We want a walking robot toy for next season, for children from three up. It's a blocky humanoid in light blue and white that walks forward on a table or hard floor, swings its arms in step, flashes and makes sounds. Kids should be able to turn the head and pose the arms by hand, and it carries a toy weapon in the left hand. We plan 100,000 a year, for indoor use only.

Standing with its feet side by side and arms down, keep it within 350 mm tall, 220 wide and 130 front to back, and under 650 g with cells so a small child can carry it. It runs at 4.5 V from AA cells (IEC LR6, up to 14.5 x 50.5 mm). The cell door must need a tool, and its screw must stay with the door. On fresh cells it should cross a metre of table in 30 seconds or less, and it mustn't fall over on an 8 degree slope, whichever way it faces. Children will grab the legs while it runs, and that must not hurt the drive. Anything they can grip has to take a 67 N pull in any direction. A 5 mm rod, our stand-in for a finger, must not get in at the hips or ankles.

We're a normal toy factory with the usual suppliers round us: die casting, wire and spring shops, plastics moulding and blow moulding, screw-machine and heading shops, sheet metal stamping, rubber, sewing, circuit board assembly, printing and painting, plus traders for motors, speakers, switches and fasteners.

# The design

**What the brief asks of the machine**

A metre in 30 s is 33 mm/s. The load cases are steady walking, a child holding the legs, and 67 N on a foot. Sideways, gripped at mid-height 13 mm above the floor, that pull puts 67 x 125 = 8.4 N·m into a hip 138 mm up. I use x across, y to the back and z above the floor.

**1. Shuffle, don't balance**

A robot that lifts its feet must first move its weight over one of them. With leg centres 54 mm apart that is up to 27 mm to each side, and it needs a further motion. Instead, both feet stay down on wheels that roll only forward. The foot swinging back locks and pushes; the other rolls on. Each foot has two 16 mm tyred wheels with a 12-tooth ratchet and a gravity pawl.

**2. One crank for both legs**

A motor per leg would need two gear trains and something to keep them in step. One crankshaft with two eccentrics half a turn apart does it mechanically. Each eccentric has 3 mm throw and works in a slot 25 mm above the hip, so the leg swings asin(3/25) = 6.9° each way. Over the 116 mm link that is a 27.8 mm stroke, or 56 mm of travel per turn.

A single link would tilt the foot with the leg. A guide link of equal length, 16 mm behind, keeps the foot level.

**3. Motor, gears and a clutch that gives way first**

- The 130-size brushed motor turns about 7,300 rpm when walking. Ratios of 32/8, 31/10, 31/10 and 40/10 make 153.8:1, so the crank turns at 47 rpm.
- Rated crank torque is 0.7 mN·m x 153.8 x 0.6 = 64.6 mN·m. Walking should need about 20. A worm drive at perhaps 35 % would leave 38, with less margin for tired cells.
- The output gear is loose on the shaft. A spring presses it on six 45° ridges of a nylon disc: 12.4 N x 5 mm x about 1.65 for slope and friction = 0.10 N·m. The motor would stall at about 0.11 N·m even at 1.0 V a cell, so the clutch should slip first.
- The gears are acetal. The crown gear and the two compound gears run greased on fixed 2 mm steel pins. The eccentrics' 8 mm journals run directly in the gearbox, because 47 rpm needs no ball bearings.

**4. Links and hips sized by the pull**

At the ends of the swing the eccentric is on dead centre and the clutch can't relieve it. A fore-and-aft pull then puts 67 x 116 / 25 = 311 N on the yoke.

The sideways pull governs the links. Just below the hip it makes 67 x 119 = 8.0 N·m. The two ABS links are 15.6 and 15 mm deep there, together about 1,730 mm⁴, so the stress is 8,000 x 7.8 / 1,730 = 36 MPa. They taper to 7 mm at the ankle, and the stress stays within about 37 MPa on the way down. The leg covers ride on the drive links and carry none of this.

Two 5 mm steel pins run through both legs and the gearbox. Crush ribs in the gearbox take up their play.

**5. Arms from the same links**

Each drive link runs on above its eccentric to a fork 55 mm over the hip. This moves a 35 mm rocker 11° each way, so an arm swings against its own leg without another drive. In the arm a sprung hub clicks over 12 grooves, so a child can pose it in 30° steps. A greased O-ring holds the head, which turns 45° each way.

**6. Where the weight goes**

Cells in the feet would lower the weight, but three don't divide over two feet and their leads would flex at every step. They lie across the upper back instead, in a bay 53 mm wide and 45 high. The rear axles are therefore 31.5 mm behind the ankles. With the feet farthest apart, the line between the rear wheels runs slantwise, 31.5 x cos 27° = 28 mm from the middle.

**7. Fingers and cells**

A collar on each foot is curved about the ankle, so the cuff's rim passes it at about 1 mm all through the stride. A flange inside the pelvis follows the thigh's sweep. The cell door swings on two tabs, and its waisted screw can't fall out.

**Making**

- Shells, links, gearbox, soles and foot covers: injection-moulded ABS, 1.5 mm walls for most shells, with stepped lips in the seams. Torso, helmet and upper arms split front and back; legs and forearms split left and right.
- Lens and visor: tinted polycarbonate, moulded.
- Gears, wheels, pawls, eccentrics and shoulder parts: moulded acetal. Clutch disc: PA6. Tyres: TPE.
- Crankshaft: hexagon bar, sawn and turned. Pins and axles: headed or cut from wire.
- Cell contacts: stamped and nickel plated. Springs: coiled. Sound and light board: FR4, etched and populated.
- Bought: motor, 28 mm speaker, slide switch, lamp, O-ring, E-clips, connectors, cells and thread-forming screws.

**Leads**

The slide switch sits in the plus lead. The board carries a 0.5 A resettable fuse, a guard against reversed cells, and a 0.25 A fuse for the motor alone. A voice chip on it makes the sounds and flashes two chest lamps on the board and a third in the helmet. The board's four sockets all differ, so no plug fits the wrong one. The 1.1 mm leads lie in 1.2 mm slots and forks, inboard of the moving links. Only the head lamp's pair crosses a joint, through the middle of the neck.

**Assembly and service**

1. Pin both links to each foot cover; add pawls, wheels and sole; close the leg covers round the links.
2. Build forearms and shoulder cartridges, and close the upper arms round them.
3. Clip disc, output gear and spring on the crankshaft. Close the gearbox round gears, motor, first eccentric and clutch.
4. Press on the second eccentric in a jig that sets the half turn. Add the board, then pin on both legs.
5. Close the helmet. Stake the chest plate, and screw it and the lens to the front shell.
6. Fit contacts, switch and speaker in the back shell, then arms, gearbox with legs, and head. Plug in, close with six screws, and add cells, door and weapon.

Six screws in the back open the torso. The weapon and the lens are cemented and the chest plate is staked, so none of them comes off for repair.

**Check against the brief**

- Size: met, 310 x 196 x about 118 mm with the feet side by side, against 350 x 220 x 130. If it stops at the end of a stride, the feet reach over 146 mm.
- Mass under 650 g: to be weighed. Toys of this size suggest 505 g, but the pieces add up to about 575 g.
- 4.5 V from AA cells: met, three in series. The largest, 14.5 x 50.5 mm, take 2 x 14.8 + 14.5 = 44.1 mm of the bay's 44.8 and leave each spring 4.2 mm.
- A metre in 30 s: to be tested. By calculation, 56 mm x 47 / 60 = 44 mm/s. A ratchet can lose up to one tooth, 4.2 mm, in each stroke, which leaves 37 mm/s or 27 s. Play in the yokes and slip on smooth tables come on top.
- 8° slope: to be tested. With the centre of mass an estimated 151 mm up, the weight shifts 21 mm against 28 mm of support. Facing downhill the robot stays up but can roll away, as the ratchets brake only backwards; the buyer must say whether it may.
- Held legs: clutch torque to be tested, since it depends on friction.
- 67 N pull, legs: to be tested. The links see about 37 MPa, close to what ABS bears. A hip pin sees about 370 MPa if it takes its 4.5 N·m alone, near the yield of drawn low-carbon wire. Gripped 10 mm behind the toe's tip, a sideways pull also twists the foot, with 67 x 73 = 4.9 N·m. The links are too soft to hold that, so collar, cuff, leg covers and pelvis must stop the turn. What these carry is to be worked out before release; if bending and twist together leave no margin, links and hip pins need more section or stronger material.
- 67 N pull, weapon: missed. Pulled forward at its tip, 36 mm above its peg, it puts about 75 MPa into the peg, which breaks. At mid-blade it is about 36 MPa, but a sideways pull twists the peg as well. Before release the peg must get thicker, and so must the hollow blade, which sees over 70 MPa 17 mm below its tip. The left fist and, as the two forearms are alike, both wrists grow with the peg; all these sizes must suit bending and twist together.
- 67 N pull, arms: missed by calculation. Outward at a fist, it puts 67 x 95 = 6.4 N·m into the 10 mm acetal shoulder shaft, about 65 MPa, where acetal yields. Its 8 mm spigot in the arm sees more still. Before release the shaft, the spigot and their bearings in torso and arm must get stronger.
- 67 N pull, head and the small outer pieces: to be tested.
- 5 mm rod: missed at the ankles; to be tested round the hips. The collar keeps the rod out of the cuff, but outside it the gap between cuff rim and instep works between about 2 and 10 mm. The clutch limits the squeeze to about 29 N at mid-stroke, but not near the ends of the swing. Before release the collar must go outside the cuff and cover its rim, with a slit under 5 mm all through the stride. Its shape has to be worked out; the cuffs get slimmer, as the leg centres are only 54 mm apart, and the leg covers must close round the links before these are pinned to the feet. The model doesn't have any of these changes yet: its weapon peg, blade, left fist, wrists, shoulder shafts and their bearings, collars and cuffs are still the old ones.
- Cell door: met, tool needed and screw captive: its 2.6 mm thread can't drop through the door's 2.1 mm hole.
- 100,000 a year: the factory's usual trades cover the pieces; mould cavities and cycle times are to be worked out.
- Lights, sound, arm swing and posing by hand: provided, to be tested on first samples.

design.py (build123d, millimetres) builds the pieces and their assembly, and ends with product, the parts list, where each made piece names the folder of its shop programs. Its other words: bodies: what moves as one, the first standing still; joins: how the copies of a body hold; joints: a tree, each at 0 in the pose drawn; stops: copies that meet at the end of a range; loops: pins that close a linkage; couples: gears, screws, belts and cables; followers: pushed along until they touch; rolls: how it runs on the floor; springs: their two ends; cables: drawn only; order: each copy with the way it comes from, and how far; show: about six seconds of the product at work; along: threaded on before the wire is fixed; yearly: how many are made in a year; spec: the ratings, loads, sizes and flows of such a product; drives: what moves each axis; tools: tool points with their payload. Part 1 of 4:

FILE: design.py
"""Battery walking toy robot, 310 tall: one motor swings both legs on ratchet wheels, and the legs swing the arms."""

import math
from bisect import bisect
from functools import cache
from itertools import accumulate

from build123d import *

# x runs to the robot's left, y to its back. Shells keep their heights above the floor as z.

# ---------------------------------------------------------------- general sizes
WALL, RIB = 1.5, 1.3  # shells, and ribs at their tips
DRAFT = math.tan(math.radians(0.7))  # ribs, bosses and bores
SLIGHT = math.tan(math.radians(0.55))  # pilot holes and slots
LEAN = math.tan(math.radians(1.5))  # shell walls at the parting
SHUT = math.tan(math.radians(4))  # windows in which one half of a mould shuts on the other
CORNER_R, ROOT_R = 0.7, 0.4  # inside corners between walls, and at the roots of ribs and posts
RELIEF, BEVEL, GROOVE = 1.1, 0.8, 0.6  # height of raised panels, half the run of their edges, depth of panel lines
PLAY, NEST = 0.15, 0.12  # a side, between mouldings; under a part that lies on a curved wall
LIP_H, LIP_INSET, LIP_PLAY = 0.9, 0.8, 0.07  # the stepped lip in every seam: its height, its depth under the skin, its play
SCREW, LONG_SCREW, CALF_SCREW, SMALL_SCREW = (2.6, 8, 4.9, 2.15), (2.6, 10, 4.9, 2.15), (2.6, 16, 4.9, 2.15), (2.2, 6.5, 4.2, 1.8)  # thread-forming: diameter, length, head, head height
DOOR_SCREW, WAIST_D, WAIST_L = (2.6, 12, 4.9, 2.15), 1.9, 7  # a captive screw, thin under its head
SHOULDER_SCREW, WASHER_D, WASHER_T = (3.5, 9.5, 6.6, 3.3), 11, 0.8  # with a washer head
PILOT, CLEAR, POST, WELL, TUBE = 2.05, 2.9, 5.2, 5.4, 7.8  # a screw's post, and the tube that sinks its head
TUBE_FLOOR, SOCKET = 1.5, 1.0  # the post enters the tube's end by SOCKET
CRANK_CLIP, HIP_CLIP = (3.2, 7, 0.6), (4, 9, 0.7)  # DIN 6799 E-clips: groove, outside diameter, thickness
FRONT, BACK, LEFT, RIGHT = (Plane.XZ, 1), (Plane.XZ, -1), (Plane.YZ, 1), (Plane.YZ, -1)  # a half's parting plane, and its side
UP, DOWN = (Plane.XY, 1), (Plane.XY, -1)

# ---------------------------------------------------------------- axes
LEG_X, ARM_X = 27, 70
AXLE_Z, ANKLE_Z, HIP_Z, SHOULDER_Z, NECK_Z = 8, 22, 138, 228, 250
GUIDE_Y = 16  # guide link behind the drive link
CRANK_RISE, THROW, ROCKER_L = 25, 3, 35
CRANK_Z = HIP_Z + CRANK_RISE
NECK_TURN = 45  # each way

# ---------------------------------------------------------------- outer bodies
# Rows: height, both edges on the parting plane, depth to the front (or left), depth to the back (or right). Then the fullness of each half.
HELMET = [(250.4, -15.5, 15.5, 17, 15.5), (252, -18.5, 18.5, 20.5, 18.5), (255, -21.5, 21.5, 23.5, 22), (261, -24.5, 24.5, 26, 25), (269, -26.5, 26.5, 27.5, 27.5),
          (279, -27, 27, 28, 28), (287, -26.2, 26.2, 27.5, 27), (292, -25, 25, 26.3, 25.5), (295, -22.5, 22.5, 23.5, 22.8), (296.6, -17, 17, 18, 17)], (2.15, 2.15)
CROWN = [(288, -20.5, 20.5, 21.5, 21), (294, -20, 20, 21, 20.5), (298, -18.3, 18.3, 19.3, 19), (302, -14, 14, 15, 14.5), (304.5, -8.5, 8.5, 9.5, 9), (305.4, -3.5, 3.5, 4, 4)], (2, 2)
CREST = [(290, -7.2, 7.2, 23, 22), (296, -7.2, 7.2, 22.8, 21.6), (302, -7.2, 7.2, 20.5, 17.2), (306, -7.2, 7.2, 16.5, 11), (308.6, -7.1, 7.1, 10.5, 5), (310, -7, 7, 4.5, 1.5)], (4.5, 4.5)
CREST_ROOM = [(289, -5.3, 5.3, 20.5, 19.5), (296, -5.3, 5.3, 20.5, 19.3), (301, -5.2, 5.2, 18.8, 15.8), (304.7, -5.1, 5.1, 15, 10), (307, -5, 5, 9.5, 4.6), (308, -4.9, 4.9, 4.5, 1.5)], (3.5, 3.5)
CHEST = [(192, -24, 24, 24.5, 26), (194.5, -35, 35, 28.8, 30.2), (197.5, -44.5, 44.5, 31, 32), (201, -48, 48, 32, 32.7), (207, -49.2, 49.2, 32.8, 33), (216, -49.5, 49.5, 33.3, 33),
         (228, -49.5, 49.5, 32, 33), (236, -49.2, 49.2, 29.3, 32.6), (241, -48.4, 48.4, 25.3, 30.3), (245, -46, 46, 18.5, 23.5), (247.4, -42, 42, 10.5, 13), (248.6, -35, 35, 2.5, 2.5)], (2.9, 3.8)
BELLY = [(166.5, -32.5, 32.5, 22.5, 24), (168.7, -36.8, 36.8, 26.8, 28.3), (172, -38.4, 38.4, 28.4, 30), (180, -39.6, 39.6, 29, 30.5), (190, -41, 41, 29, 30.3),
         (198, -41.3, 41.3, 27.5, 29), (206, -41, 41, 25, 26)], (2.9, 3.6)
PELVIS = [(110.5, -46, 46, 3, 3), (111.5, -48, 48, 14, 14), (114, -49.3, 49.3, 24, 24), (119.5, -50, 50, 29, 29), (128, -50.2, 50.2, 31.3, 31), (137, -48.5, 48.5, 32, 31.5), (146, -46, 46, 31.8, 31.5),
          (155, -42.5, 42.5, 30.3, 31), (162, -39.4, 39.4, 28.2, 29.6), (167, -36.6, 36.6, 26, 27.3), (171, -34.3, 34.3, 24, 25.3), (175, -32.5, 32.5, 22.5, 23.5)], (3.2, 3.5)
LENS_DOME = [(197, -58, 58, 31.5, 0), (203, -58, 58, 34.5, 0), (212, -58, 58, 36.3, 0), (221, -58, 58, 36.6, 0), (229, -58, 58, 35.3, 0), (236, -58, 58, 32.3, 0), (241, -58, 58, 28.6, 0), (246, -58, 58, 23.5, 0)], (2.3, 0)
SHOULDER = [(188.5, -10.2, 10.2, 11.2, 11.2), (191, -11.2, 11.2, 12.1, 12.1), (195, -12, 12, 12.7, 12.7), (200, -12.9, 13.3, 13.5, 13.5), (204, -15.2, 16.2, 15.5, 15.5), (209, -18, 19.7, 18, 18),
            (217, -19.6, 23.7, 20.3, 20.3), (225, -19.8, 26.3, 21, 21), (231.5, -19.7, 28, 19.7, 19.7), (236, -19.2, 25, 17.3, 17.3), (240, -16.8, 18.5, 13.3, 13.3), (243, -11.5, 10.5, 8, 8), (244.4, -6, 3.5, 3, 3)], (2.25, 2.25)
ELBOW = [(162, -11.5, 9, 8.5, 8.5), (175, -11.2, 9, 8.5, 8.5), (188.3, -10.5, 9, 8.5, 8.5)], (4.5, 4.5)
FOREARM = [(140.5, -8, 9.5, 7.7, 7.7), (143, -10.5, 11.5, 10, 10), (148, -13.7, 14, 12.8, 12.8), (155, -15.3, 15.5, 14.6, 14.6), (162, -15.3, 16.2, 15, 15), (168, -12.8, 16, 14.5, 14.5),
           (173, -8, 14.5, 12.7, 12.7), (177, -3.5, 12.5, 10, 10), (179.5, 0, 7.5, 5, 5)], (2.1, 2.1)
FIST = [(126, -4, 8, 3.4, 3.4), (127.5, -7, 10.5, 5.2, 5.2), (131, -8.7, 11.7, 6, 6), (136, -8.7, 11.5, 6, 6), (140.3, -7, 9, 5.6, 5.6)], (3.5, 3.5)
THIGH = [(86, -21.5, 21.5, 18, 18), (94, -22.3, 22, 18.6, 18.6), (105, -23.3, 22.7, 19.8, 19.8), (117, -23.7, 23, 20, 20), (125, -23.5, 23, 19.7, 19.7), (132, -23.8, 23.4, 19.6, 19.6)], (2.7, 2.7)
CALF = [(36, -23.3, 22.8, 20.8, 20.8), (48, -24, 23.5, 21.4, 21.4), (60, -24.5, 24.5, 21.6, 21.6), (72, -25.5, 25.5, 22.3, 22.3), (84, -26.3, 26, 23.1, 23.1), (89, -25.8, 25.3, 22.7, 22.7),
        (93.5, -23.6, 23.3, 20.3, 20.3), (96.5, -19.5, 19.3, 16, 16)], (2.7, 2.7)
CUFF = [(32, -32, 28, 24.5, 24.5), (34, -31.7, 28, 24.7, 24.7), (38, -29.7, 27.2, 24.4, 24.4), (42, -26.3, 25.6, 23.4, 23.4), (45.5, -22.5, 22.8, 21, 21), (47.5, -19.5, 19.5, 18, 18)], (2.5, 2.5)
THIGH_CORE, CALF_CORE = (0, 0, 0, 0.5, 0.5, 0), (0.3, 0.6, 0.5, 0.2, 0.7, 1, 0.9, 0)  # row by row, how much deeper a leg is hollowed under its bands
HIP_ROOM = [(z, LEG_X - 21.8, LEG_X + 21.8, front, front - 0.6) for z, front in ((109, 29), (118, 28.2), (124, 27.2), (129, 26.4), (134, 26))], (2.9, 2.9)  # what a thigh sweeps

# ---------------------------------------------------------------- panels and windows
# An outline is a chain of steps: one point ends a line, two points an arc. Those that start on the centre line are mirrored.
EYES = [(0, 287), ((12, 286.3), (21.5, 284.5)), (21.5, 274.8), ((14, 273.1), (5.5, 272.6)), (0, 277.5)]
MOUTH = [(0, 261.2), (4.9, 261.2), (4.9, 267.3), (18.5, 267.1), ((11.6, 258.7), (0, 256))]
VISOR_RIM = [(0, 288.6), ((12, 287.9), (22.2, 286)), (22.2, 273), (20, 265.5), ((12.3, 257.3), (0, 254.7))]
LENS = [(0, 242.4), (4.9, 242.4), (4.9, 237), (18.3, 239.5), (29, 226.9), ((17.9, 212.7), (3.1, 204.9)), (0, 202.8)]
PLATE = [(0, 253), (39.2, 253), (39.2, 238), ((33.4, 217.7), (19.3, 204.3)), ((10, 200.2), (0, 198.8))]
BORDER = [(0, 243), (42.6, 243), (42.6, 236.5), ((36.7, 215.7), (21.3, 201.2)), ((11, 196.9), (0, 195.6))]
CHEEK = [(4.5, 237), (8.6, 237.8), (8.6, 241.2), (4.5, 242.2)]
RIB_PANEL = [(33, 196), ((22.1, 191), (14, 181.9)), (5, 181.8), (5, 176.9), ((18.5, 178.2), (30.8, 181.7))]
HIP_PAD = [(38.3, 158.5), ((31, 153.5), (26.8, 147)), (29.1, 140.5), (43.9, 136.1), ((42.8, 147), (38.3, 158.5))]
EMBLEM = [(0, 162), (4.1, 154.7), (14, 155.4), ((9.5, 140.5), (0, 124.9))]
BELT = [(0, 165.5), (44, 165.5), (44, 161.5), (37.9, 161), ((24.5, 157.6), (0, 156.5))]
SKIRT = [(5, 103), (5, 113), (15, 124.5), (23, 128.2), (34, 129), (56, 124.5), (56, 103)]
SKIRT_GROW = 0.7  # of that opening, at the seam
TOE_MARK = [(0, 16.4), (12, 6.8), (0, 6.8)]
PAD_LINE = [(-21, 231), ((-4, 236.8), (11, 236.6)), (11, 237.5), ((-4, 237.7), (-21, 231.9))]
PAD_BANDS = [[(-21, z), ((2, z + 2.5), (27, z - 1)), (27, z), ((2, z + 3.5), (-21, z + 1))] for z in (219, 213)]
WEAPON = [(-11, 170.5), (6.5, 170.5), (10, 165.5), (9.3, 160.5), (7.7, 158.7), (7.2, 151), (5, 144), (3.4, 141.5), (2.8, 130.5), (-18, 130.5), (-12.5, 151), (-12, 159), (-15, 161.5)]
# Bands round a limb: their lower and their upper edge, as heights from front to back
KNEE_GUARD = [(-32, 66.3), (-23.3, 67.6), (-8, 78.3), (8, 80), (32, 80.5)], [(-32, 101), (32, 101)]
SHIN_GUARD = [(-32, 39), (32, 39)], [(-32, 60.5), (-21.5, 59.8), (-8, 67.1), (0, 68.5), (32, 68)]
THIGH_BAND = [(-32, 118.5), (0, 113.5), (32, 114)], [(-32, 126), (32, 126)]
CUFF_BANDS = [([(-18, z), (18, z + 5.5)], [(-18, z + high), (18, z + 5.5 + high)]) for z, high in ((147.5, 6.2), (155.6, 7.2))]

# ---------------------------------------------------------------- head
NECK_R, NECK_BORE, FLANGE_R, FLANGE_Z, FLANGE_H = 14.15, 11.3, 16.3, 241.2, 1.6
COLLAR_R, COLLAR_BORE, COLLAR_Z = 17.2, 14.35, 243
ORING_BORE, ORING_CORD, ORING_Z, SQUEEZE = 26, 1.5, 246.4, 0.25  # greased friction ring
LUG_R, LUG_W, LUG_BEVEL = 19.5, 7.2, 1.2  # neck stop: its bevels land flat on two ribs
LUG_APEX = LUG_R + LUG_W / 2 - LUG_BEVEL
EAR_Z, EAR_R, BRIM_R, BRIM_X, BRIM_H = 279, 9.5, 11, 24.5, 1.2
HELMET_SCREWS = [(0, 270, -13), (0, 299, -7)]  # across, up, and the depth of the joint
LAMP_Z, LAMP_Y, VISOR_Y = 284, 8, 12.2

# ---------------------------------------------------------------- torso
TORSO_SCREWS = [(s * x, z, joint) for x, z, joint in ((39, 240, -5), (40.5, 208, -11), (37, 149.5, -11)) for s in (1, -1)]
PLATE_T, NECKLINE = 1.7, (28, 22)
PLATE_SCREWS = [(s * 32, 233, 19.5) for s in (1, -1)]
LENS_EAR_D, LENS_BACK = 10.4, 20.4  # the lens has an ear at each of these screws, and its flange ends at this depth
PLATE_PEGS = [(s * x, z, land) for x, z, land in ((9.5, 202.7, 29.8), (27, 215, 28.4)) for s in (1, -1)]  # they hold the plate's V
PLATE_PEG_D, STAKE_D, STAKE_H = 2.6, 4.2, 0.9  # a peg, and the head that a hot punch forms on it
BUTTON_Z, FLUTE_Z, CREASE_Z = 179.3, 188, 141
FLUTES = [(0, -28.45, 0), *((s * x, y, s * lean) for x, y, lean in ((4, -28.45, 0), (8, -28.45, 0), (12.3, -28.2, 18)) for s in (1, -1))]  # place and lean
SHAFT_D, SHAFT_RIB_X, SHAFT_PLAY = 10, 38.3, 0.2  # shoulder shaft
# bay for three AA cells (IEC LR6, 14.5 x 50.5 at most)
CELL_D, CELL_L, CELL_PITCH, BAY_Z = 14.3, 50.3, 14.8, 213.3
BAY_X, BAY_H, BAY_FLOOR, BAY_OUT, BAY_TOP = 26.6, 22.4, 14.4, 30.4, 33.6
CELL_Y = BAY_FLOOR + CELL_D / 2 + 0.05
CELL_ZS = [BAY_Z + k * CELL_PITCH for k in (-1, 0, 1)]
CONTACT_X, CONTACT_T, CONTACT_W, CONTACT_H, CONTACT_SLOT = 27.6, 0.46, 11, 17.2, 0.52
TAG_W, BRIDGE_TAG_L, END_TAG_L, TAG_OFFSET, TAG_HOLE_D, CONTACT_R = 3.4, 5, 8, -3.3, 1.2, 0.3
END_FOLD = 0.75, 45  # where the fold of an end contact's tag starts, and its angle
TAG_HOLE, DIE_PILOT, DIE_PILOT_D = (TAG_OFFSET, TAG_W / 2 - END_TAG_L), (0, CONTACT_H - 3), 1.6
BAY_R = 1.2  # the bay's outside corners; the contacts' slots leave no room for more
BAY_WALL, DIMPLE_D, DIMPLE_H = 1.4, 3, 0.5  # a dimple lies 0.5 behind the bay's end: a plus pole reaches it, the flat end of a reversed cell doesn't
DOOR_Y, DOOR_X, DOOR_SCREW_Z, DOOR_TAB_X, DOOR_TAB_W, DOOR_TAB_L, DOOR_TAB_Y = 31.9, 29, 184.2, 9, 6, 2, 29.6
CUP_D, CUP_Y, DOOR_SEAT_Y, DOOR_POST_Y, DOOR_POST = 7.6, 30.8, 32.4, 19, 5.8  # the cup that sinks the door's screw, and its post
DOOR_TOP = BAY_Z + BAY_H - 0.35  # the door swings about its tabs
CELL_SPRING = dict(wire=0.5, outer=5.6, active_coils=4, free_length=9.5, fitted_length=2 * CONTACT_X - DIMPLE_H - CELL_L)
# switch and speaker
SWITCH_Z, SWITCH_Y, SWITCH_PITCH, SWITCH_TRAVEL, OVERTRAVEL, KNOB, SLIDER_Y = 175.5, 21.7, 19, 3, 0.4, 5.4, 28
SPEAKER_Z, SPEAKER_Y, SPEAKER_OPEN, GRILLE_PITCH, GRILLE_D = 144, 26.8, 24, 3.5, 2.3

# ---------------------------------------------------------------- bought units
DC_MOTOR_D = 20.1  # can diameter
DC_MOTOR_FLATS = [15.1]  # thickness over the can's flats; none if it is round
DC_MOTOR_BODY = 25  # length of the can and its end cap
DC_MOTOR_CAP = 5  # length of the end cap
DC_MOTOR_TABS = 3  # length of the terminals behind it
DC_MOTOR_SHAFT = 2  # shaft diameter, round
DC_MOTOR_SHAFT_L = 9  # shaft's end from the front
DC_MOTOR_BOSS = 6.1  # boss round the shaft, diameter
DC_MOTOR_BOSS_H = 1.6  # boss height
DC_MOTOR_SCREWS = []  # threads in the front from the middle, along x; none if it is clamped
DC_MOTOR_THREAD = 0  # their thread
DC_MOTOR_VENTS = []  # cooling windows in the can, height; none if closed
SPEAKER_D = 28  # outside diameter
SPEAKER_H = 5  # depth over all
SPEAKER_RIM = 2  # width of the gasket on the rim
SPEAKER_RIM_H = 0.6  # gasket thickness
SPEAKER_TRAY = 2.6  # basket depth, rim to floor
SPEAKER_FLOOR = 22  # diameter of the basket's floor
SPEAKER_CUP = 13.5  # magnet cup diameter
SPEAKER_VENT = 2.2  # vents in the floor

# ---------------------------------------------------------------- gearbox
# The gears run greased on fixed pins, the crown gear at 1800 rpm under less than 1 N; the eccentrics run in the moulded bosses at 47 rpm.
MODULE, SHIFT, MOTOR_SHIFT = 0.5, 0.3, 0.35
PINION_BACKLASH, WHEEL_BACKLASH = 0.02, 0.12
MOTOR_TEETH, CROWN_TEETH, PINION_TEETH, WHEEL_TEETH, OUTPUT_TEETH = 8, 32, 10, 31, 40
THIRD_Z = CRANK_Z + MODULE * (PINION_TEETH + OUTPUT_TEETH) / 2  # the bearings' play opens this mesh by 0.15, which leaves a contact ratio of 1.18
SECOND_Z = THIRD_Z + MODULE * (PINION_TEETH + WHEEL_TEETH) / 2
CROWN_Z = SECOND_Z + MODULE * (PINION_TEETH + WHEEL_TEETH) / 2
CROWN_R, CROWN_BACK, CROWN_CREST, CROWN_ROOT = 9, 1.4, 1.7, 2.8  # its disc; its teeth's crests and roots, from the motor's axis
CROWN_TOOTH = [(7.4, 0.19, 0.21, 0.48), (8, 0.19, 0.31, 0.62), (8.9, 0.13, 0.32, 0.8)]  # radius, and half thickness at the crest, the pitch line and the root
MOTOR_Z = 209  # the front of its can
SPINDLE_D, SPINDLE_L, PRESS, LIGHT_PRESS, RUN = 2, 24, 0.05, 0.03, 0.08  # smooth pins are pressed lightly into ABS; RUN is the play of a moulded bore on a pin
# Heads and E-clips hold the hip pins. Crush ribs take up their play in the gearbox, so only the links' eyes have any: the body rocks 0.6 degrees each way.
CRUSH_RIBS, CRUSH_R, CRUSH, CRUSH_PLAY = 6, 1, 0.08, 0.14  # their number, radius and interference, and the play between them
SPINDLE_KNURL, ANKLE_KNURL = 14, 2.4  # lengths of the straight knurls that bite into wheels and foot covers
PINION_PRESS = 0.04  # as the motor's maker asks for its smooth shaft; the bore comes off a ground core pin
CROWN_X, SECOND_X, THIRD_X, OUTPUT_X, FACE, PINION_L, OUTPUT_FACE = -CROWN_ROOT - CROWN_BACK, -1.2, 2.3, 5.9, 2.5, 4.5, 3
PIN_HOLES = [(2.1, 2.5), (2.1, 2.5), (2.04, 2.04)]  # in the left half: the most loaded pin has a round hole, the others slots along their row, which take up the halves' shrinkage
GEAR_BOSS, GEAR_FLOAT = 4.8, 0.3  # each gear runs between two bosses; its back lies on the right one
CRANK_FLOAT = 0.2  # between each eccentric's flange and the end of its bearing
BOX_X, BOX_Y, BOX_WALL, BOX_TOP = 13.6, 12.5, 1.4, 236
BOX = [(-BOX_Y, BOX_TOP), (-BOX_Y, 147), (-5.5, 132.7), (21.3, 132.7), (21.3, 143), (BOX_Y, 152), (BOX_Y, BOX_TOP)]
BOX_SCREWS = [(-15.6, 189), (-15.6, 153), (15.6, 163)]
MOUNT_X, MOUNT_ZS, MOUNT_Y, MOUNT_T, MOUNT_H = 19, (181, 229), 6, 3.8, 8
WIRE_SLOT, CLIP_Y, CLIP_X = 1.2, -6, 17.6  # forks on the gearbox's sides hold the leads
SLOT_FLOOR, COMB_X, RAIL_SLOTS = 11.6, 15.6, [(-1, 202), (1, 223)]  # slots for the leads in the torso's ledges, and in its rails: side and height
HEX, CRANK_L, JOURNAL_D, JOURNAL_X, ECCENTRIC_D, CLUTCH_H = 4, 57, 8, 11.7, 13, 0.65
ECCENTRIC_FLANGE, ECCENTRIC_FLANGE_T, VENT = 16, 1.2, 1.5
CRANK_GROOVE_X, CRANK_GROOVE_W, CRANK_END_D = 10.8, 0.7, 3.2  # two E-clips hold the clutch and its spring together on the crankshaft
CLUTCH_X = CRANK_GROOVE_X + CRANK_GROOVE_W - CRANK_CLIP[2]  # the clips' inner faces
CLUTCH_SPRING = dict(wire=0.7, outer=6.8, active_coils=7, free_length=20.3, fitted_length=12.9)  # 12.4 N at full lift: the clutch slips at 0.10 N m
BOARD_W, BOARD_H, BOARD_T, BOARD_Y, BOARD_Z = 32, 42, 1.2, -17, 216
BOARD_SCREWS, BOARD_SCREW_D, BOARD_R = [(9.3, -16.5), (-9.3, 16.5)], 2.8, 2
SOCKETS = {"supply": (1, -5), "motor": (1, 6), "speaker": (-1, -5), "lamp": (-1, 5)}  # J1 to J4: the board's edge, and the height on it
# No two are alike, so no plug goes into the wrong socket: JST EH, PH, ZH, and PH with three poles. Width, depth, height, and the distance between the two leads
JST = {"supply": (7.5, 8.2, 4.2, 2.5), "motor": (5.9, 7.6, 4.8, 2), "speaker": (6, 6, 3.7, 1.5), "lamp": (7.9, 7.6, 4.8, 4)}

# ---------------------------------------------------------------- legs and feet
# Links and hip pins bear a pull of 67 N on a foot, whichever way, with the eccentric on its dead centre
LINK_T, LINK_W, FORK_W, GUIDE_W, LINK_FLANGE, LINK_WEB = 7, 12, 8.4, 6, 1.6, 1.8
LINK_DEEP, GUIDE_DEEP = 15.6, 15  # at the hip; both taper to LINK_T at the ankle
YOKE, YOKE_RIM, YOKE_WEB = [(FORK_W / 2, 42), (9.7, 35.5), ((13.4, 24), (12.3, 13.5)), (LINK_W / 2 + 0.6, 0)], 2.1, 3.2  # its flank, from the fork down to the hip
YOKE_BEVEL, YOKE_BEVEL_AT, YOKE_BEVEL_LEAN = 1.4, (-12, 30.5), 19  # two flats on its front edges clear the crease inside the waist: depth, place and lean
HUB_D, HUB_L, ANKLE_D, ANKLE_L, PIN_D, HIP_D = 9, 16, 7.2, 17.7, 3, 5
HIP_END_X = LEG_X + HUB_L / 2 + 0.2
HIP_PIN_L, HIP_GROOVE = 2 * HIP_END_X + 2.2, (-2 * HIP_END_X - HIP_CLIP[2] - 0.1, -2 * HIP_END_X)  # one pin runs through both legs
HIP_PIN = [(0, -HIP_PIN_L), (HIP_D / 2 - 0.4, -HIP_PIN_L), (HIP_D / 2, 0.6 - HIP_PIN_L), (HIP_D / 2, 0), (3.8, 0), (3.8, 1), (3.5, 1.3), (0, 1.3)]
ANKLE_PAD_X, ANKLE_PIN_L = 12, 24.6  # the foot cover's pads end here
ANKLE_PIN = [(0, -ANKLE_PIN_L), (PIN_D / 2 - 0.35, -ANKLE_PIN_L), (PIN_D / 2, 0.6 - ANKLE_PIN_L), (PIN_D / 2, 0), (2.2, 0), (2.2, 0.7), (2, 0.9), (0, 0.9)]
LEG_SCREWS = [(-13, 105, -1), (-13, 54, -1)]
CALF_TUBE = (9.5, 74.5, 7.2)  # a third screw passes between the links, in a slim sleeve
THIGH_NOTCH = (130, 7.8)  # the inner half ends lower, from this depth on, clear of the gearbox
FOOT_W, TOE_Y, HEEL_Y, FOOT_R, SOLE_Z, FOOT_TOP, TOE_TOP, INSTEP_Y, COVER_T, TOE_CAP_Y = 48, -75.5, 42, 11, 1.5, 26.2, 20.5, -30, 1.8, -63
FOOT_RIBS = (-45.5, -49.5, -53.5, -57.5)
AXLE_YS, WHEEL_L, TYRE_D, TYRE_BORE = (-46, 31.5), 17.6, 16, 12.3  # the rear wheels keep it up on a slope of 10 degrees
TYRE_L, TYRE_SEAT = 12, 12.6  # the wheel's rim stands proud of the tyre and takes the side thrust, so no rubber rubs on the sole
RATCHET_TEETH, RATCHET_R, RATCHET_ROOT, PAWL_AT, PAWL_PIN = 12, 5.5, 4.4, (-11.5, 4), 2.6
PAWL_TURN = -360 / RATCHET_TEETH  # the pawl sits one tooth further round the wheel, clear of the ankle
FRAME_X = 9.2  # inner face of the ribs that carry axles and pins
FOOT_SCREWS = [(0, -33), (16.3, 25), (-16.3, 25)]
GUARD_FRONT, GUARD_BACK, GUARD_W, GUARD_T, GUARD_Z = 31, 27.3, 44.4, 1.2, 36.3  # the collar inside the cuff: its radii about the ankle, width, wall and top
FRAME_T, FRAME_TOP = 1.4, 27
FOOT_JOINT = 9  # height at which the cover's posts meet the sole

# ---------------------------------------------------------------- arms
ARM_SCREWS = [(15, 225, -4), (0, 205, -3)]
FOREARM_SCREWS = [(1, 158, 1), (-1, 181, 1)]
ROCKER_X, ROCKER_T, ROCKER_PIN, SHAFT_HEX = 31, 2.4, 4, 7
CLICK_X, CLICK_D, CLICKS, CLICK_H, HUB_T, SPIGOT_D = 58, 16, 12, 0.6, 3.5, 8  # slip hub
ARM_SPRING = dict(wire=0.8, outer=10.4, active_coils=3, free_length=14.5, fitted_length=9.5)
SPIGOT_X = CLICK_X + HUB_T + ARM_SPRING["fitted_length"]  # a washer-head screw on the spigot's end holds hub and spring
ELBOW_NOTCH_Z = 172
ELBOW_FLOOR = 2.4  # of the upper arm, where the forearm hangs
ELBOW_NECK, ELBOW_Z, WRIST_NECK, WRIST_Z = (11, 12), SHOULDER[0][0][0] + ELBOW_FLOOR + 0.4, (4, 9), FOREARM[0][0][0] + WALL + 0.4  # necks, and the undersides of their flanges
PEG, PEG_Z, PEG_TIP, PEG_GAP = (5, 7), 133.8, 4, 0.06  # cemented
PEG_WEB = 3.5  # from the peg's middle into the weapon's rim
WEAPON_X, WEAPON_Y, WEAPON_T = 1.3, -16.8, 4.5  # it passes the pelvis by 2 as the arm swings


# ================================================================ modelling helpers
def spot(side, u, z, w):
    """The point u across and z up a parting plane, and w out from it."""
    return side[0].from_local_coords((u, z, side[1] * w))


def seat(side, u, z, w):
    """A place at that point whose Z points out from the parting plane."""
    return Plane(spot(side, u, z, w), side[0].x_dir, side[0].z_dir * side[1]).location


def even(rows, step=3.0):
    """Rows at even steps, on curves that pass through the given ones and never overshoot them."""
    spans = [math.hypot(b[0] - a[0], max(abs(q - p) for p, q in zip(a[1:], b[1:]))) for a, b in zip(rows, rows[1:])]
    rates = [[(q - p) / h for p, q in zip(a, b)] for a, b, h in zip(rows, rows[1:], spans)]
    slopes = [rates[0], *([2 * p * q / (p + q) if p * q > 0 else 0 for p, q in zip(a, b)] for a, b in zip(rates, rates[1:])), rates[-1]]
    starts, count, out = [0, *accumulate(spans)], min(max(round(sum(spans) / step), 10), 28), []
    for i in range(count + 1):
        k = min(bisect(starts, starts[-1] * i / count), len(spans)) - 1
        h = spans[k]
        t = (starts[-1] * i / count - starts[k]) / h
        out.append([(1 + 2 * t) * (1 - t) ** 2 * a + t * (1 - t) ** 2 * h * p + t * t * (3 - 2 * t) * b + t * t * (t - 1) * h * q
                    for a, b, p, q in zip(rows[k], rows[k + 1], slopes[k], slopes[k + 1])])
    return out


def arch(z, u0, u1, depth, n, past, count=20):
    """Points (u, z, w) at even steps round half a section; n = 2 is an ellipse, 5 nearly square. Its flanks lean in for draft."""
    half, fine = (u1 - u0) / 2, [(u1 + LEAN * past, -past)]
    for k in range(121):
        c, s = math.cos(k * math.pi / 120), abs(math.sin(k * math.pi / 120))
        r = (abs(c) ** n + s ** n) ** (-1 / n)
        fine.append(((u0 + u1) / 2 + (half - LEAN * depth * r * s) * r * c, depth * r * s))
    fine.append((u0 - LEAN * past, -past))
    run, points = [0, *accumulate(math.dist(a, b) for a, b in zip(fine, fine[1:]))], []
    for k in range(count + 1):
        i = min(bisect(run, run[-1] * k / count), len(fine) - 1) - 1
        t = (run[-1] * k / count - run[i]) / (run[i + 1] - run[i])
        points.append(Vector(fine[i][0] + t * (fine[i + 1][0] - fine[i][0]), z, fine[i][1] + t * (fine[i + 1][1] - fine[i][1])))
    return points


def body(form, side, inset=0.0, open_end=None, past=1.0):
    """One half of a smooth body, lofted through its rows and shrunk all round by inset. It reaches past the parting plane; a "low" or "high" end stays open."""
    back, past = side[1] < 0, past + 0.3 * inset
    grid = [arch(r[0], r[1], r[2], r[3 + back], form[1][back], past) for r in even(form[0])]
    last, sections = len(grid) - 1, []
    for i, row in enumerate(grid):
        points = []
        for k, p in enumerate(row):
            across = row[k + 1] - row[k - 1] if 0 < k < len(row) - 1 else Vector(-LEAN, 0, 1 if k == 0 else -1)
            inward = across.cross(grid[min(i + 1, last)][k] - grid[max(i - 1, 0)][k]).normalized()
            points.append(p + inward * inset)
        points[0].Z = points[-1].Z = -past
        tilt = 0
        if i in (0, last):  # the ends are flat, with draft
            way, end = (1, "low") if i == 0 else (-1, "high")
            lift = sum(p.Y - row[0].Y for p in points) / len(points)
            level, tilt = row[0].Y + (-way * inset / 2 if end == open_end else lift if abs(lift) > 0.7 * abs(inset) else way * inset), way * DRAFT
            points = [Vector(p.X, level + tilt * p.Z, p.Z) for p in points]
        ways = [(spot(side, -LEAN, tilt * w, w) - spot(side, 0, 0, 0)) * (points[1] - points[0]).length for w in (1, -1)]
        points = [spot(side, *p) for p in points]
        sections.append(Wire([Edge.make_spline(points, ways, parameters=list(range(len(points))), scale=False), Edge.make_line(points[-1], points[0])]))
    return Solid.make_loft(sections)


def bodies(forms, side, inset=0.0, open_ends=(None,) * 3):
    """Several bodies that run into each other."""
    return [body(form, side, inset, end, 1.07 + 0.11 * k) for k, (form, end) in enumerate(zip(forms, open_ends))]


def outline(steps, grow=0.0):
    """The sketch of a closed chain of lines and arcs, larger all round by grow."""
    chain = [(p, k == 0 and isinstance(step[0], tuple)) for step in steps for k, p in enumerate(step if isinstance(step[0], tuple) else [step])]
    if chain[0][0][0] == 0:
        chain += [((-u, z), on_arc) for (u, z), on_arc in chain[-2:0:-1]]
    elif chain[-1] == chain[0]:
        chain.pop()
    points = [Vector(p) for p, _ in chain]
    turn = math.copysign(1, sum(a.cross(b).Z for a, b in zip(points, points[1:] + points[:1])))
    normals = [(b - a).normalized().cross(Vector(0, 0, turn)) for a, b in zip(points, points[1:] + points[:1])]
    points = [p + (normals[k - 1] + normals[k]) * (grow / (1 + normals[k - 1].dot(normals[k]))) for k, p in enumerate(points)]
    with BuildSketch() as sketch:
        with BuildLine():
            add([ThreePointArc(points[k - 1], points[k], points[(k + 1) % len(chain)], mode=Mode.PRIVATE) if on_arc else Line(points[k - 1], points[k], mode=Mode.PRIVATE)
                 for k, (_, on_arc) in enumerate(chain) if on_arc or not chain[k - 1][1]])
        make_face()
    return sketch.sketch


def oval(u, z, wide, high, corner=None):
    """The sketch of an ellipse, or of a rectangle with round corners."""
    with BuildSketch() as sketch, Locations((u, z)):
        if corner:
            RectangleRounded(wide, high, corner)
        elif wide == high:
            Circle(wide / 2)
        else:
            Ellipse(wide / 2, high / 2)
    return sketch.sketch


def prism(side, sketch, w0=-0.3, w1=45, draft=0.0):
    """A sketch on the parting plane, drawn out from w0 to w1; with draft it narrows on the way."""
    solids = []
    for face in sketch.faces():
        face = face if face.normal_at().Z > 0 else -face
        high = abs(w1 - w0)
        solid = Solid.extrude_taper(face, (0, 0, high), math.degrees(math.atan(draft))) if draft else Solid.extrude(face, (0, 0, high))
        solid = solid if side[1] * (w1 - w0) > 0 else solid.mirror(Plane.XY)
        solids.append(solid.moved(side[0].offset(side[1] * w0).location))
    return Part(solids)


def slab(side, steps, w0, w1, grow0, grow1):
    """An outline drawn out from w0 to w1, grown by different amounts at the two ends."""
    return Solid.make_loft([outline(steps, grow).wire().moved(side[0].offset(side[1] * w).location) for w, grow in ((w0, grow0), (w1, grow1))], ruled=True)


def block(side, u0, u1, z0, z1, w0, w1=45, draft=-DRAFT):
    """A rib or pocket with these sizes at w0; it thickens toward w1."""
    grow = -draft * abs(w1 - w0)
    (u0, u1), (z0, z1) = sorted((u0, u1)), sorted((z0, z1))
    rings = [Wire.make_polygon([spot(side, u, z, w) for u, z in ((u0 - g, z0 - g), (u1 + g, z0 - g), (u1 + g, z1 + g), (u0 - g, z1 + g))]) for w, g in ((w0, 0), (w1, grow))]
    return Solid.make_loft(rings, ruled=True)


def turned(profile, place=Location()):
    """A profile of (radius, height) points, revolved about the Z of a place."""
    face = Face(Wire.make_polygon([(0.6 * r, 0.8 * r, h) for r, h in profile]))
    return Solid.revolve(face, 360, Axis.Z).moved(place)


def rod(place, d, h0, h1, draft=0.0):
    """A cylinder of diameter d at h0; with draft it narrows toward h1."""
    return turned([(0, h0), (d / 2, h0), (d / 2 - draft * abs(h1 - h0), h1), (0, h1)], place)


def post(side, u, z, tip, length=45, d=POST, pilot=PILOT):
    """A screw post from its tip outward, cored down to the wall."""
    return turned([(pilot / 2, 0.3), (pilot / 2 + 0.25, 0), (d / 2 - 0.3, 0), (d / 2, 0.3), (d / 2 + DRAFT * length, length), (pilot / 2 - SLIGHT * length, length)], seat(side, u, z, tip))


def tube(side, u, z, joint, length=55):
    """The tube round a sunk screw, with a socket for the post of the other half."""
    return turned([(0, 0), (WELL / 2, 0), (WELL / 2, -SOCKET), (TUBE / 2, -SOCKET), (TUBE / 2 + DRAFT * length, length), (0, length)], seat(side, u, z, joint))


def well(side, u, z, joint, length=55):
    """The hole for that screw and its head."""
    return turned([(0, -0.5), (CLEAR / 2, -0.5), (CLEAR / 2, TUBE_FLOOR), (WELL / 2, TUBE_FLOOR), (WELL / 2 + DRAFT * length, length), (0, length)], seat(side, u, z, joint))


def beyond(side, w=0.0):
    """All that lies on the other side of a parting plane."""
    return block(side, -200, 200, -200, 400, w, -100, 0)


def between(rows, at):
    """The row at that value of the first column."""
    k = min(max(bisect([row[0] for row in rows], at), 1), len(rows) - 1)
    t = min(max((at - rows[k - 1][0]) / (rows[k][0] - rows[k - 1][0]), 0), 1)
    return [p + t * (q - p) for p, q in zip(rows[k - 1], rows[k])]


def girth(form, side, z, lift):
    """Middle, half width, depth and fullness of a body's section at height z, lift outside its skin."""
    row = between(even(form[0]), z)
    return (row[1] + row[2]) / 2, (row[2] - row[1]) / 2 + lift, row[3 + (side[1] < 0)] + lift, form[1][side[1] < 0]


def panel(form, side, steps, height=RELIEF):
    """A raised panel with bevelled edges, on a body."""
    def depth(p, lift):
        mid, half, deep, n = girth(form, side, p.Y, lift)
        return deep * (1 - min(abs(p.X - mid) / (half - 0.6 * LEAN * deep), 0.99) ** n) ** (1 / n)

    foot, top = ([[edge @ (k / 6) for k in range(7)] for edge in outline(steps, grow).edges()] for grow in (BEVEL, -BEVEL))
    levels = [(foot, lambda p: 2), (foot, lambda p: depth(p, -0.35)), (top, lambda p: depth(p, height + 0.35)), (top, lambda p: 45)]
    rings = [Wire([Edge.make_spline([spot(side, p.X, p.Y, level(p)) for p in run], parameters=list(range(7))) for run in runs]) for runs, level in levels]
    return body(form, side, -height, past=0.9) & Solid.make_loft(rings, ruled=True)


def band(form, side, edges, height=RELIEF):
    """A raised band with bevelled edges, round half a limb."""
    def ring(edge, rise, lift):
        points = []
        for k in range(19):
            c, s, z = math.cos(k * math.pi / 18), math.sin(k * math.pi / 18), edge[0][1]
            for _ in range(3):
                mid, half, _, n = girth(form, side, z, 0)
                r = (abs(c) ** n + abs(s) ** n) ** (-1 / n)
                z = between(edge, mid + half * r * c)[1]
            mid, half, deep, _ = girth(form, side, z + rise, lift)
            points.append(spot(side, mid + (half - LEAN * deep * r * s) * r * c, z + rise, deep * r * s if 0 < k < 18 else -0.6))
        return Wire([Edge.make_spline(points, parameters=list(range(19))), Edge.make_line(points[-1], points[0])])

    low, high = edges
    floor, roof = ([(u, pick(z for _, z in edge)) for u, _ in edge] for edge, pick in ((low, min), (high, max)))
    rings = [ring(floor, -2, -3), ring(low, -BEVEL, -0.35), ring(low, BEVEL, height + 0.4), ring(low, 2, 10),
             ring(high, -2, 10), ring(high, -BEVEL, height + 0.4), ring(high, BEVEL, -0.35), ring(roof, 2, -3)]
    return body(form, side, -height, past=1.6) & Solid.make_loft(rings, ruled=True)


def bead(place, r, half):
    """A round rib with blunt ends, along the Z of a place."""
    return turned([(0, -half), (r - 0.5, 0.2 - half), (r, 1 - half), (r, half - 1), (r - 0.5, half - 0.2), (0, half)], place)


def grooves(form, side, lines=(), slots=(), rings=()):
    """What is sunk into a body: outlines, sketches of slots, and rings of two radii round points; all with draft."""
    floor, reach = body(form, side, GROOVE, past=1.4), 25
    cutters = [*(slab(side, line, -0.3, reach, 0, reach * DRAFT) for line in lines), *(prism(side, slot, w1=reach, draft=-DRAFT) for slot in slots),
               *(turned([(r0, 0), (r1, 0), (r1 + reach * DRAFT, reach), (r0 - reach * DRAFT, reach)], seat(side, u, z, 0)) for u, z, r0, r1 in rings)]
    return cutters[0] + cutters[1:] - floor


def faired(edge, step=0.8):
    """A curve as a plain spline through points at even steps."""
    count = max(round(edge.length / step), 3)
    return edge if edge.geom_type == GeomType.LINE else Edge.make_spline(edge.positions([k / count for k in range(count + 1)]))


def seam(side, forms, gaps, open_ends=(None,) * 3):
    """All that lies past a half's rim. The front or left half keeps a lip there, the other gets its rebate; both stop at the gaps (u0, u1, z0, z1)."""
    play, sheet = 0 if side[1] > 0 else LIP_PLAY, Face.make_rect(800, 800, side[0])
    with BuildSketch() as strip:
        for inset, mode in ((LIP_INSET - play, Mode.ADD), (WALL + 0.4 + 2 * play, Mode.SUBTRACT)):
            for solid in bodies(forms, (side[0], 1), inset, open_ends):
                add([side[0].to_local_coords(face) for face in (solid & sheet).faces()], mode=mode)
        for u0, u1, z0, z1 in gaps:
            with Locations(((u0 + u1) / 2, (z0 + z1) / 2)):
                Rectangle(u1 - u0 - 4 * play, z1 - z0 - 4 * play, mode=Mode.SUBTRACT)
    strips = Sketch([Face(Wire([faired(edge) for edge in face.outer_wire().edges()])) for face in strip.faces()])
    return beyond(side) - prism(side, strips, -LIP_H, 1) if side[1] > 0 else beyond(side) + prism(side, strips, -0.3, LIP_H + 0.1)


def corners(solid, way=1):
    """A solid's sharp edges: its outside corners, or with way = -1 its inside corners."""
    sides = {}
    for face in solid.faces():
        for edge in face.edges():
            sides.setdefault(edge, []).append((face.normal_at(edge @ 0.5), edge % 0.5))
    return [edge for edge, pair in sides.items() if len(pair) == 2 and way * pair[0][0].cross(pair[1][0]).dot(pair[0][1]) > 0.3]


def eased(shape, radius, side, low, high=100):
    """A shape whose outside corners are rounded between two depths, but for the ends of pilot pins. Cut from a piece, it leaves fillets there."""
    wanted = lambda edge: low < side[1] * side[0].to_local_coords(edge @ 0.5).Z < high and not (edge.is_closed and edge.length < 4 * PILOT)
    return [solid.fillet(radius, edges) if (edges := list(filter(wanted, corners(solid)))) else solid for solid in shape.solids()]


def interior(side, rooms, ribs=(), roots=None, seats=()):
    """The room in a shell, in which ribs and seats stay standing. With roots, the ribs get fillets from that depth on."""
    with BuildPart() as void:
        for room in rooms:
            add(room)
        if ribs:
            add(ribs, mode=Mode.SUBTRACT)
        if roots:
            add(eased(void.part, ROOT_R, side, roots), mode=Mode.REPLACE)
        if seats:
            add(seats, mode=Mode.SUBTRACT)
    return void.part


def end_at(side, rim, posts):
    """Ends the part at its rim, which the posts may pass."""
    add(rim, mode=Mode.SUBTRACT)
    if ends := [end for feature in posts for end in (feature - beyond((side[0], -side[1]))).solids()]:
        add(ends)


def hollow(side, rooms, ribs=(), posts=(), rim=None, roots=None, seats=()):
    """Shells the part, and ends it at its rim or at the parting plane."""
    add(interior(side, rooms, [*ribs, *posts], roots, seats), mode=Mode.SUBTRACT)
    end_at(side, rim or beyond(side), posts)


def mirrored(part):
    """The piece for the other side."""
    with BuildPart() as other:
        add(part.mirror(Plane.YZ))
    return other.part


def across(x, y, z, way=1):
    """A place whose Z runs to the left (or right) and whose Y points up."""
    return Pos(x, y, z) * Rot(0, 0, 90 - 90 * way) * Plane.YZ.location


# ================================================================ head
HEAD = (HELMET, CROWN, CREST)


def helmet(side, posts):
    """What both halves share: skull, crown, crest, ear rings and the neck with its flange, ring groove and stop lug."""
    ears = [across(0, 0, EAR_Z, way) for way in (1, -1)]
    low, high, groove = ORING_Z - 1.1, ORING_Z + 1.1, COLLAR_BORE - ORING_CORD + SQUEEZE
    with BuildPart() as half:
        for solid in bodies(HEAD, side):
            add(solid)
        add([turned([(0, 21), (13, 21), (13, 26.6), (11, 28.7), (0, 29)], ear) for ear in ears])
        add(turned([(0, FLANGE_Z - 0.4), (FLANGE_R, FLANGE_Z), (FLANGE_R, FLANGE_Z + FLANGE_H - 0.1), (NECK_R, FLANGE_Z + FLANGE_H), (NECK_R, low - 0.05), (groove, low),
                    (groove, high), (NECK_R, high + 0.05), (NECK_R, NECK_Z + 1.5), (0, NECK_Z + 1.5)]))
        bevels = prism(UP, outline([(LUG_APEX, 0), (LUG_APEX - 10, 10), (LUG_APEX - 10, -10)]), FLANGE_Z - 1, COLLAR_Z)
        add(block(side, FLANGE_R - 2, LUG_R, FLANGE_Z + 0.15, FLANGE_Z + FLANGE_H - 0.25, LUG_W / 2, -0.5) & bevels)
        hollow(side, [*bodies(HEAD[:2], side, WALL), body(CREST_ROOM, side)], [block(side, s * 23, s * 30, EAR_Z - 12.5, EAR_Z + 12.5, -0.5) for s in (1, -1)], posts,
               seam(side, HEAD[:2], [(-40, 40, 230, NECK_Z + 5), (-40, 40, EAR_Z - 13.4, EAR_Z + 13.4), (-8.5, 8.5, 290, 320)]))
        add(turned([(0, FLANGE_Z - 1), (NECK_BORE, FLANGE_Z - 1), (NECK_BORE, NECK_Z + 1), (NECK_BORE + 4, NECK_Z + 4), (0, NECK_Z + 4)]), mode=Mode.SUBTRACT)
        bore, brim = EAR_R + PLAY, BRIM_R + PLAY
        add([turned([(0, 19), (bore, 19), (bore, BRIM_X - 0.15), (brim, BRIM_X - 0.1), (brim, BRIM_X + BRIM_H + 0.1), (bore, BRIM_X + BRIM_H + 0.15), (bore, 30), (0, 30)], ear)
             for ear in ears], mode=Mode.SUBTRACT)
    return half.part


def make_helmet_front():
    with BuildPart() as front:
        add(helmet(FRONT, [post(FRONT, u, z, -joint) for u, z, joint in HELMET_SCREWS]))
        for window in (EYES, MOUTH):
            add(prism(FRONT, outline(window), 9), mode=Mode.SUBTRACT)
    return front.part


def make_helmet_back():
    lamp = turned([(2.93, 0), (4.1, 0), (4.5, 30), (1.9, 30), (2.2, 2), (2.93, 2)], seat(BACK, 0, LAMP_Z, LAMP_Y - 1))  # socket for a 5 mm lamp's flange
    with BuildPart() as back:
        add(helmet(BACK, [lamp, *(tube(BACK, *screw) for screw in HELMET_SCREWS)]))
        add(block(BACK, -6, 6, LAMP_Z - 0.8, LAMP_Z + 0.8, LAMP_Y + 12, LAMP_Y - 2), mode=Mode.SUBTRACT)  # way out for its leads
        add([well(BACK, *screw) for screw in HELMET_SCREWS], mode=Mode.SUBTRACT)
    return back.part


def make_visor():
    u, z, joint = HELMET_SCREWS[0]
    sleeve = seat(FRONT, u, z, SOCKET - joint)  # the lower helmet screw clamps it
    with BuildPart() as visor:
        add(body(HELMET, FRONT, WALL + NEST) & prism(FRONT, outline(VISOR_RIM), VISOR_Y))
        for window in (EYES, MOUTH):
            add(body(HELMET, FRONT, 0.3) & slab(FRONT, window, VISOR_Y + 0.3, 30, -0.08, -0.3))
        add(body(HELMET, FRONT, WALL + 1.6) - rod(sleeve, TUBE + 0.2, 0, 20, -DRAFT), mode=Mode.SUBTRACT)
        add(rod(sleeve, POST + 0.25, -1, 20, -DRAFT), mode=Mode.SUBTRACT)
        chamfer(visor.edges().filter_by(lambda edge: edge.length > 20 and (edge @ 0.5).Z < 262).group_by(lambda edge: round((edge @ 0.5).Y))[-1], 0.8)  # the flange's lower edge
    return visor.part


def make_ear_cap():
    with BuildPart() as cap:
        with BuildSketch(Plane.XZ):
            with BuildLine():
                Polyline((EAR_R - 1.5, 4), (EAR_R - 1.4, 0), (BRIM_R, 0), (BRIM_R, BRIM_H), (EAR_R, BRIM_H), (EAR_R - 0.1, 5))
                ThreePointArc((EAR_R - 0.1, 5), (5, 6.45), (1, 7))
                Polyline((1, 7), (0, 7), (0, 5.5), (1, 5.5))
                ThreePointArc((1, 5.5), (4.2, 5.1), (EAR_R - 1.5, 4))
            make_face()
        revolve(axis=Axis.Z)
        add(block(UP, BRIM_R - 0.7, BRIM_R + 1, -6, 6, -1, 2, 0), mode=Mode.SUBTRACT)  # a flat sinks the gate's scar
    return cap.part


# ================================================================ torso
TRUNK = (CHEST, BELLY, PELVIS)


def skirt(side):
    """The openings for the legs. They widen toward the seam, so the core forms them."""
    opening = slab(side, SKIRT, -2, 40, SKIRT_GROW + 2 * SLIGHT, SKIRT_GROW - 40 * SLIGHT)
    return [opening, opening.mirror(Plane.YZ)]

def torso(side, pads, ribs=(), posts=(), seats=()):
    """What both halves share: chest, belly, pelvis and belt, the collar, the neck's stop and the shoulder bearings."""
    turn = math.radians(NECK_TURN)
    stop_x, stop_w = (LUG_R - LUG_W / 2) * math.cos(turn), LUG_APEX * math.sin(turn)
    with BuildPart() as half:
        for solid in bodies(TRUNK, side):
            add(solid)
        add(turned([(0, COLLAR_Z - 1), (COLLAR_R + 0.5, COLLAR_Z - 1), (COLLAR_R, NECK_Z - 0.8), (COLLAR_R - 0.8, NECK_Z - 0.1), (0, NECK_Z + 0.3)]))
        add(body(PELVIS, side, -0.5, past=0.9) & prism(side, outline(BELT)))
        add(pads)
        bearings = [block(side, s * SHAFT_RIB_X, s * (SHAFT_RIB_X + RIB), SHOULDER_Z - 9, SHOULDER_Z + (7.5 if side == FRONT else 10), -0.5) for s in (1, -1)]
        webs = [block(side, s * (SHAFT_RIB_X + 0.5), s * 52, SHOULDER_Z - 0.5, SHOULDER_Z + 0.5, -0.5) for s in (1, -1)]  # they take a pull on the arm
        collar = block(side, -COLLAR_R, COLLAR_R, COLLAR_Z, NECK_Z + 3, -0.5)
        stop = block(side, stop_x - 0.8, stop_x + 0.8, FLANGE_Z, NECK_Z, stop_w)
        floor = slab(side, SKIRT, -0.5, 40, SKIRT_GROW + RIB, SKIRT_GROW + RIB + 40 * SLIGHT) - body(HIP_ROOM, side) - block(side, LEG_X + 16, 70, 90, 140, -1, 45, DRAFT)  # it keeps fingers from between skirt and thigh
        gaps = [(-COLLAR_R - 2, COLLAR_R + 2, COLLAR_Z - 5, 260), (-60, 60, SHOULDER_Z - 7, SHOULDER_Z + 7), (-60, 60, 100, 129)]
        hollow(side, bodies(TRUNK, side, WALL), [*bearings, *webs, *ribs], posts, seam(side, TRUNK, gaps), MOUNT_Y + 1, [collar, stop, floor, floor.mirror(Plane.YZ), *seats])
        shafts = [rod(across(0, 0, SHOULDER_Z, way), SHAFT_D + SHAFT_PLAY, CLICK_X - 2, SHAFT_RIB_X - 1, SLIGHT) for way in (1, -1)]
        add([rod(Location(), 2 * COLLAR_BORE, COLLAR_Z - 0.6, NECK_Z + 2), *shafts, *skirt(side)], mode=Mode.SUBTRACT)
    return half.part


def make_torso_front():
    pairs = [panel(BELLY, FRONT, RIB_PANEL), panel(PELVIS, FRONT, HIP_PAD)]
    button = turned([(0, 27.5), (3.6, 27.5), (3.4, 29.2), (2.1, 30.6), (0, 30.6)], seat(FRONT, 0, BUTTON_Z, 0))
    flutes = [bead(Pos(x, y, FLUTE_Z) * Rot(0, lean, 0), 1.2, 4.4) for x, y, lean in FLUTES]
    emblem = panel(PELVIS, FRONT, EMBLEM, 1.4) - block(FRONT, -14, 14, CREASE_Z - 0.4, CREASE_Z + 0.4, 33, 35, -0.5)
    border = panel(CHEST, FRONT, BORDER, 0.9) - prism(FRONT, outline(PLATE, PLAY), 0)
    pads = [*pairs, *(pad.mirror(Plane.YZ) for pad in pairs), emblem, border, button, *flutes]
    lands = [rod(seat(FRONT, *peg), POST, 0, 10, -DRAFT) for peg in PLATE_PEGS]
    holes = [*(rod(seat(FRONT, *screw), POST + 0.5, 0, 20) for screw in PLATE_SCREWS), *(rod(seat(FRONT, *peg), PLATE_PEG_D + 0.2, -1, 10, -DRAFT) for peg in PLATE_PEGS)]
    with BuildPart() as front:
        add(torso(FRONT, pads, posts=[post(FRONT, u, z, -joint) for u, z, joint in TORSO_SCREWS], seats=lands))
        add([prism(FRONT, outline(LENS, PLAY), 19), *holes], mode=Mode.SUBTRACT)
    return front.part


# Each kind of contact: its width, the place and length of its tag, and the places of its dimples. Then each copy's end of the bay and its height.
BRIDGE, TERMINAL = (CONTACT_W + CELL_PITCH, 0, BRIDGE_TAG_L, (-CELL_PITCH / 2, CELL_PITCH / 2)), (CONTACT_W, TAG_OFFSET, END_TAG_L, (0,))
BRIDGES, TERMINALS = [(1, BAY_Z - CELL_PITCH / 2), (-1, BAY_Z + CELL_PITCH / 2)], [(-1, CELL_ZS[0]), (1, CELL_ZS[2])]


def door_slits():
    """Slits in the bay's upper wall, for the door's tabs."""
    return [block(BACK, x - DOOR_TAB_W / 2 - PLAY, x + DOOR_TAB_W / 2 + PLAY, BAY_Z + BAY_H + 0.1, BAY_Z + BAY_H + 3.5, DOOR_TAB_Y + 0.1, BAY_FLOOR - BAY_WALL - 0.5, -SHUT) for x in (DOOR_TAB_X, -DOOR_TAB_X)]


def gearbox_seat():
    """On each side, a rail that ties both posts to the bay, and a braced ledge over each ear, which takes a drop on the feet. Slots in them hold the leads."""
    ribs, slots = [], []
    front, back = MOUNT_Y - MOUNT_T - 0.2, MOUNT_Y + 0.6
    for s, slot_z in RAIL_SLOTS:
        left, right = s * MOUNT_X - RIB / 2, s * MOUNT_X + RIB / 2
        slots += [block(BACK, left - 1, right + 1, slot_z - WIRE_SLOT / 2, slot_z + WIRE_SLOT / 2, SLOT_FLOOR, 0),
                  block(BACK, s * COMB_X - WIRE_SLOT / 2, s * COMB_X + WIRE_SLOT / 2, MOUNT_ZS[0], MOUNT_ZS[0] + MOUNT_H, SLOT_FLOOR, 0)]
        for ear, end in zip(MOUNT_ZS, (MOUNT_ZS[1] - 1.5, MOUNT_ZS[1] + 11)):
            z = ear + MOUNT_H / 2 + 0.06
            rail = outline([(back, ear), (back, z + 0.5), (front, z + 0.5), (front, z + WALL + 0.7), (back, z + 6), (back, end + 2), (45, end + 2), (45, ear)])
            ribs += [block(BACK, left, right, ear + 1.5, end, front) & prism(LEFT, rail, -25, 25), block(BACK, s * (BOX_X + 0.25), s * (MOUNT_X + 2.5), z, z + WALL, front)]
    return ribs, slots


def battery_bay():
    """The bay's room: ridges between the cells, the door's recess and slits, and for each contact a window, a slot and a hole for its tag."""
    low, high = BAY_Z - BAY_H, BAY_Z + BAY_H
    ridges = [block(BACK, -20, 20, z - 0.55, z + 0.55, BAY_FLOOR + 4, BAY_FLOOR - 1) for z in (BAY_Z - CELL_PITCH / 2, BAY_Z + CELL_PITCH / 2)]
    with BuildPart() as bay:
        add(eased(block(BACK, -BAY_X, BAY_X, low, high, BAY_FLOOR) - ridges, CORNER_R, BACK, 0, 40))
        add([block(BACK, -DOOR_X - PLAY, DOOR_X + PLAY, low - 4.2, high + 0.3, DOOR_Y, BAY_TOP + 1), *door_slits()])
        for (s, z), (wide, tag, *_) in zip(BRIDGES + TERMINALS, (BRIDGE, BRIDGE, TERMINAL, TERMINAL)):
            add([block(BACK, s * (BAY_X - 1), s * (CONTACT_X + 0.1), z - wide / 2 + 1.2, z + wide / 2 - 1.2, BAY_FLOOR, BAY_TOP),
                 block(BACK, s * (CONTACT_X - 0.03), s * (CONTACT_X - 0.03 + CONTACT_SLOT), z - wide / 2 - 0.03, z + wide / 2 + 0.03, BAY_FLOOR, BAY_TOP, -SLIGHT),
                 block(BACK, s * (CONTACT_X - 0.67), s * (CONTACT_X + 0.53), z + s * tag - TAG_W / 2 - 0.2, z + s * tag + TAG_W / 2 + 0.2, BAY_FLOOR, 10, 0)])
    return bay.part
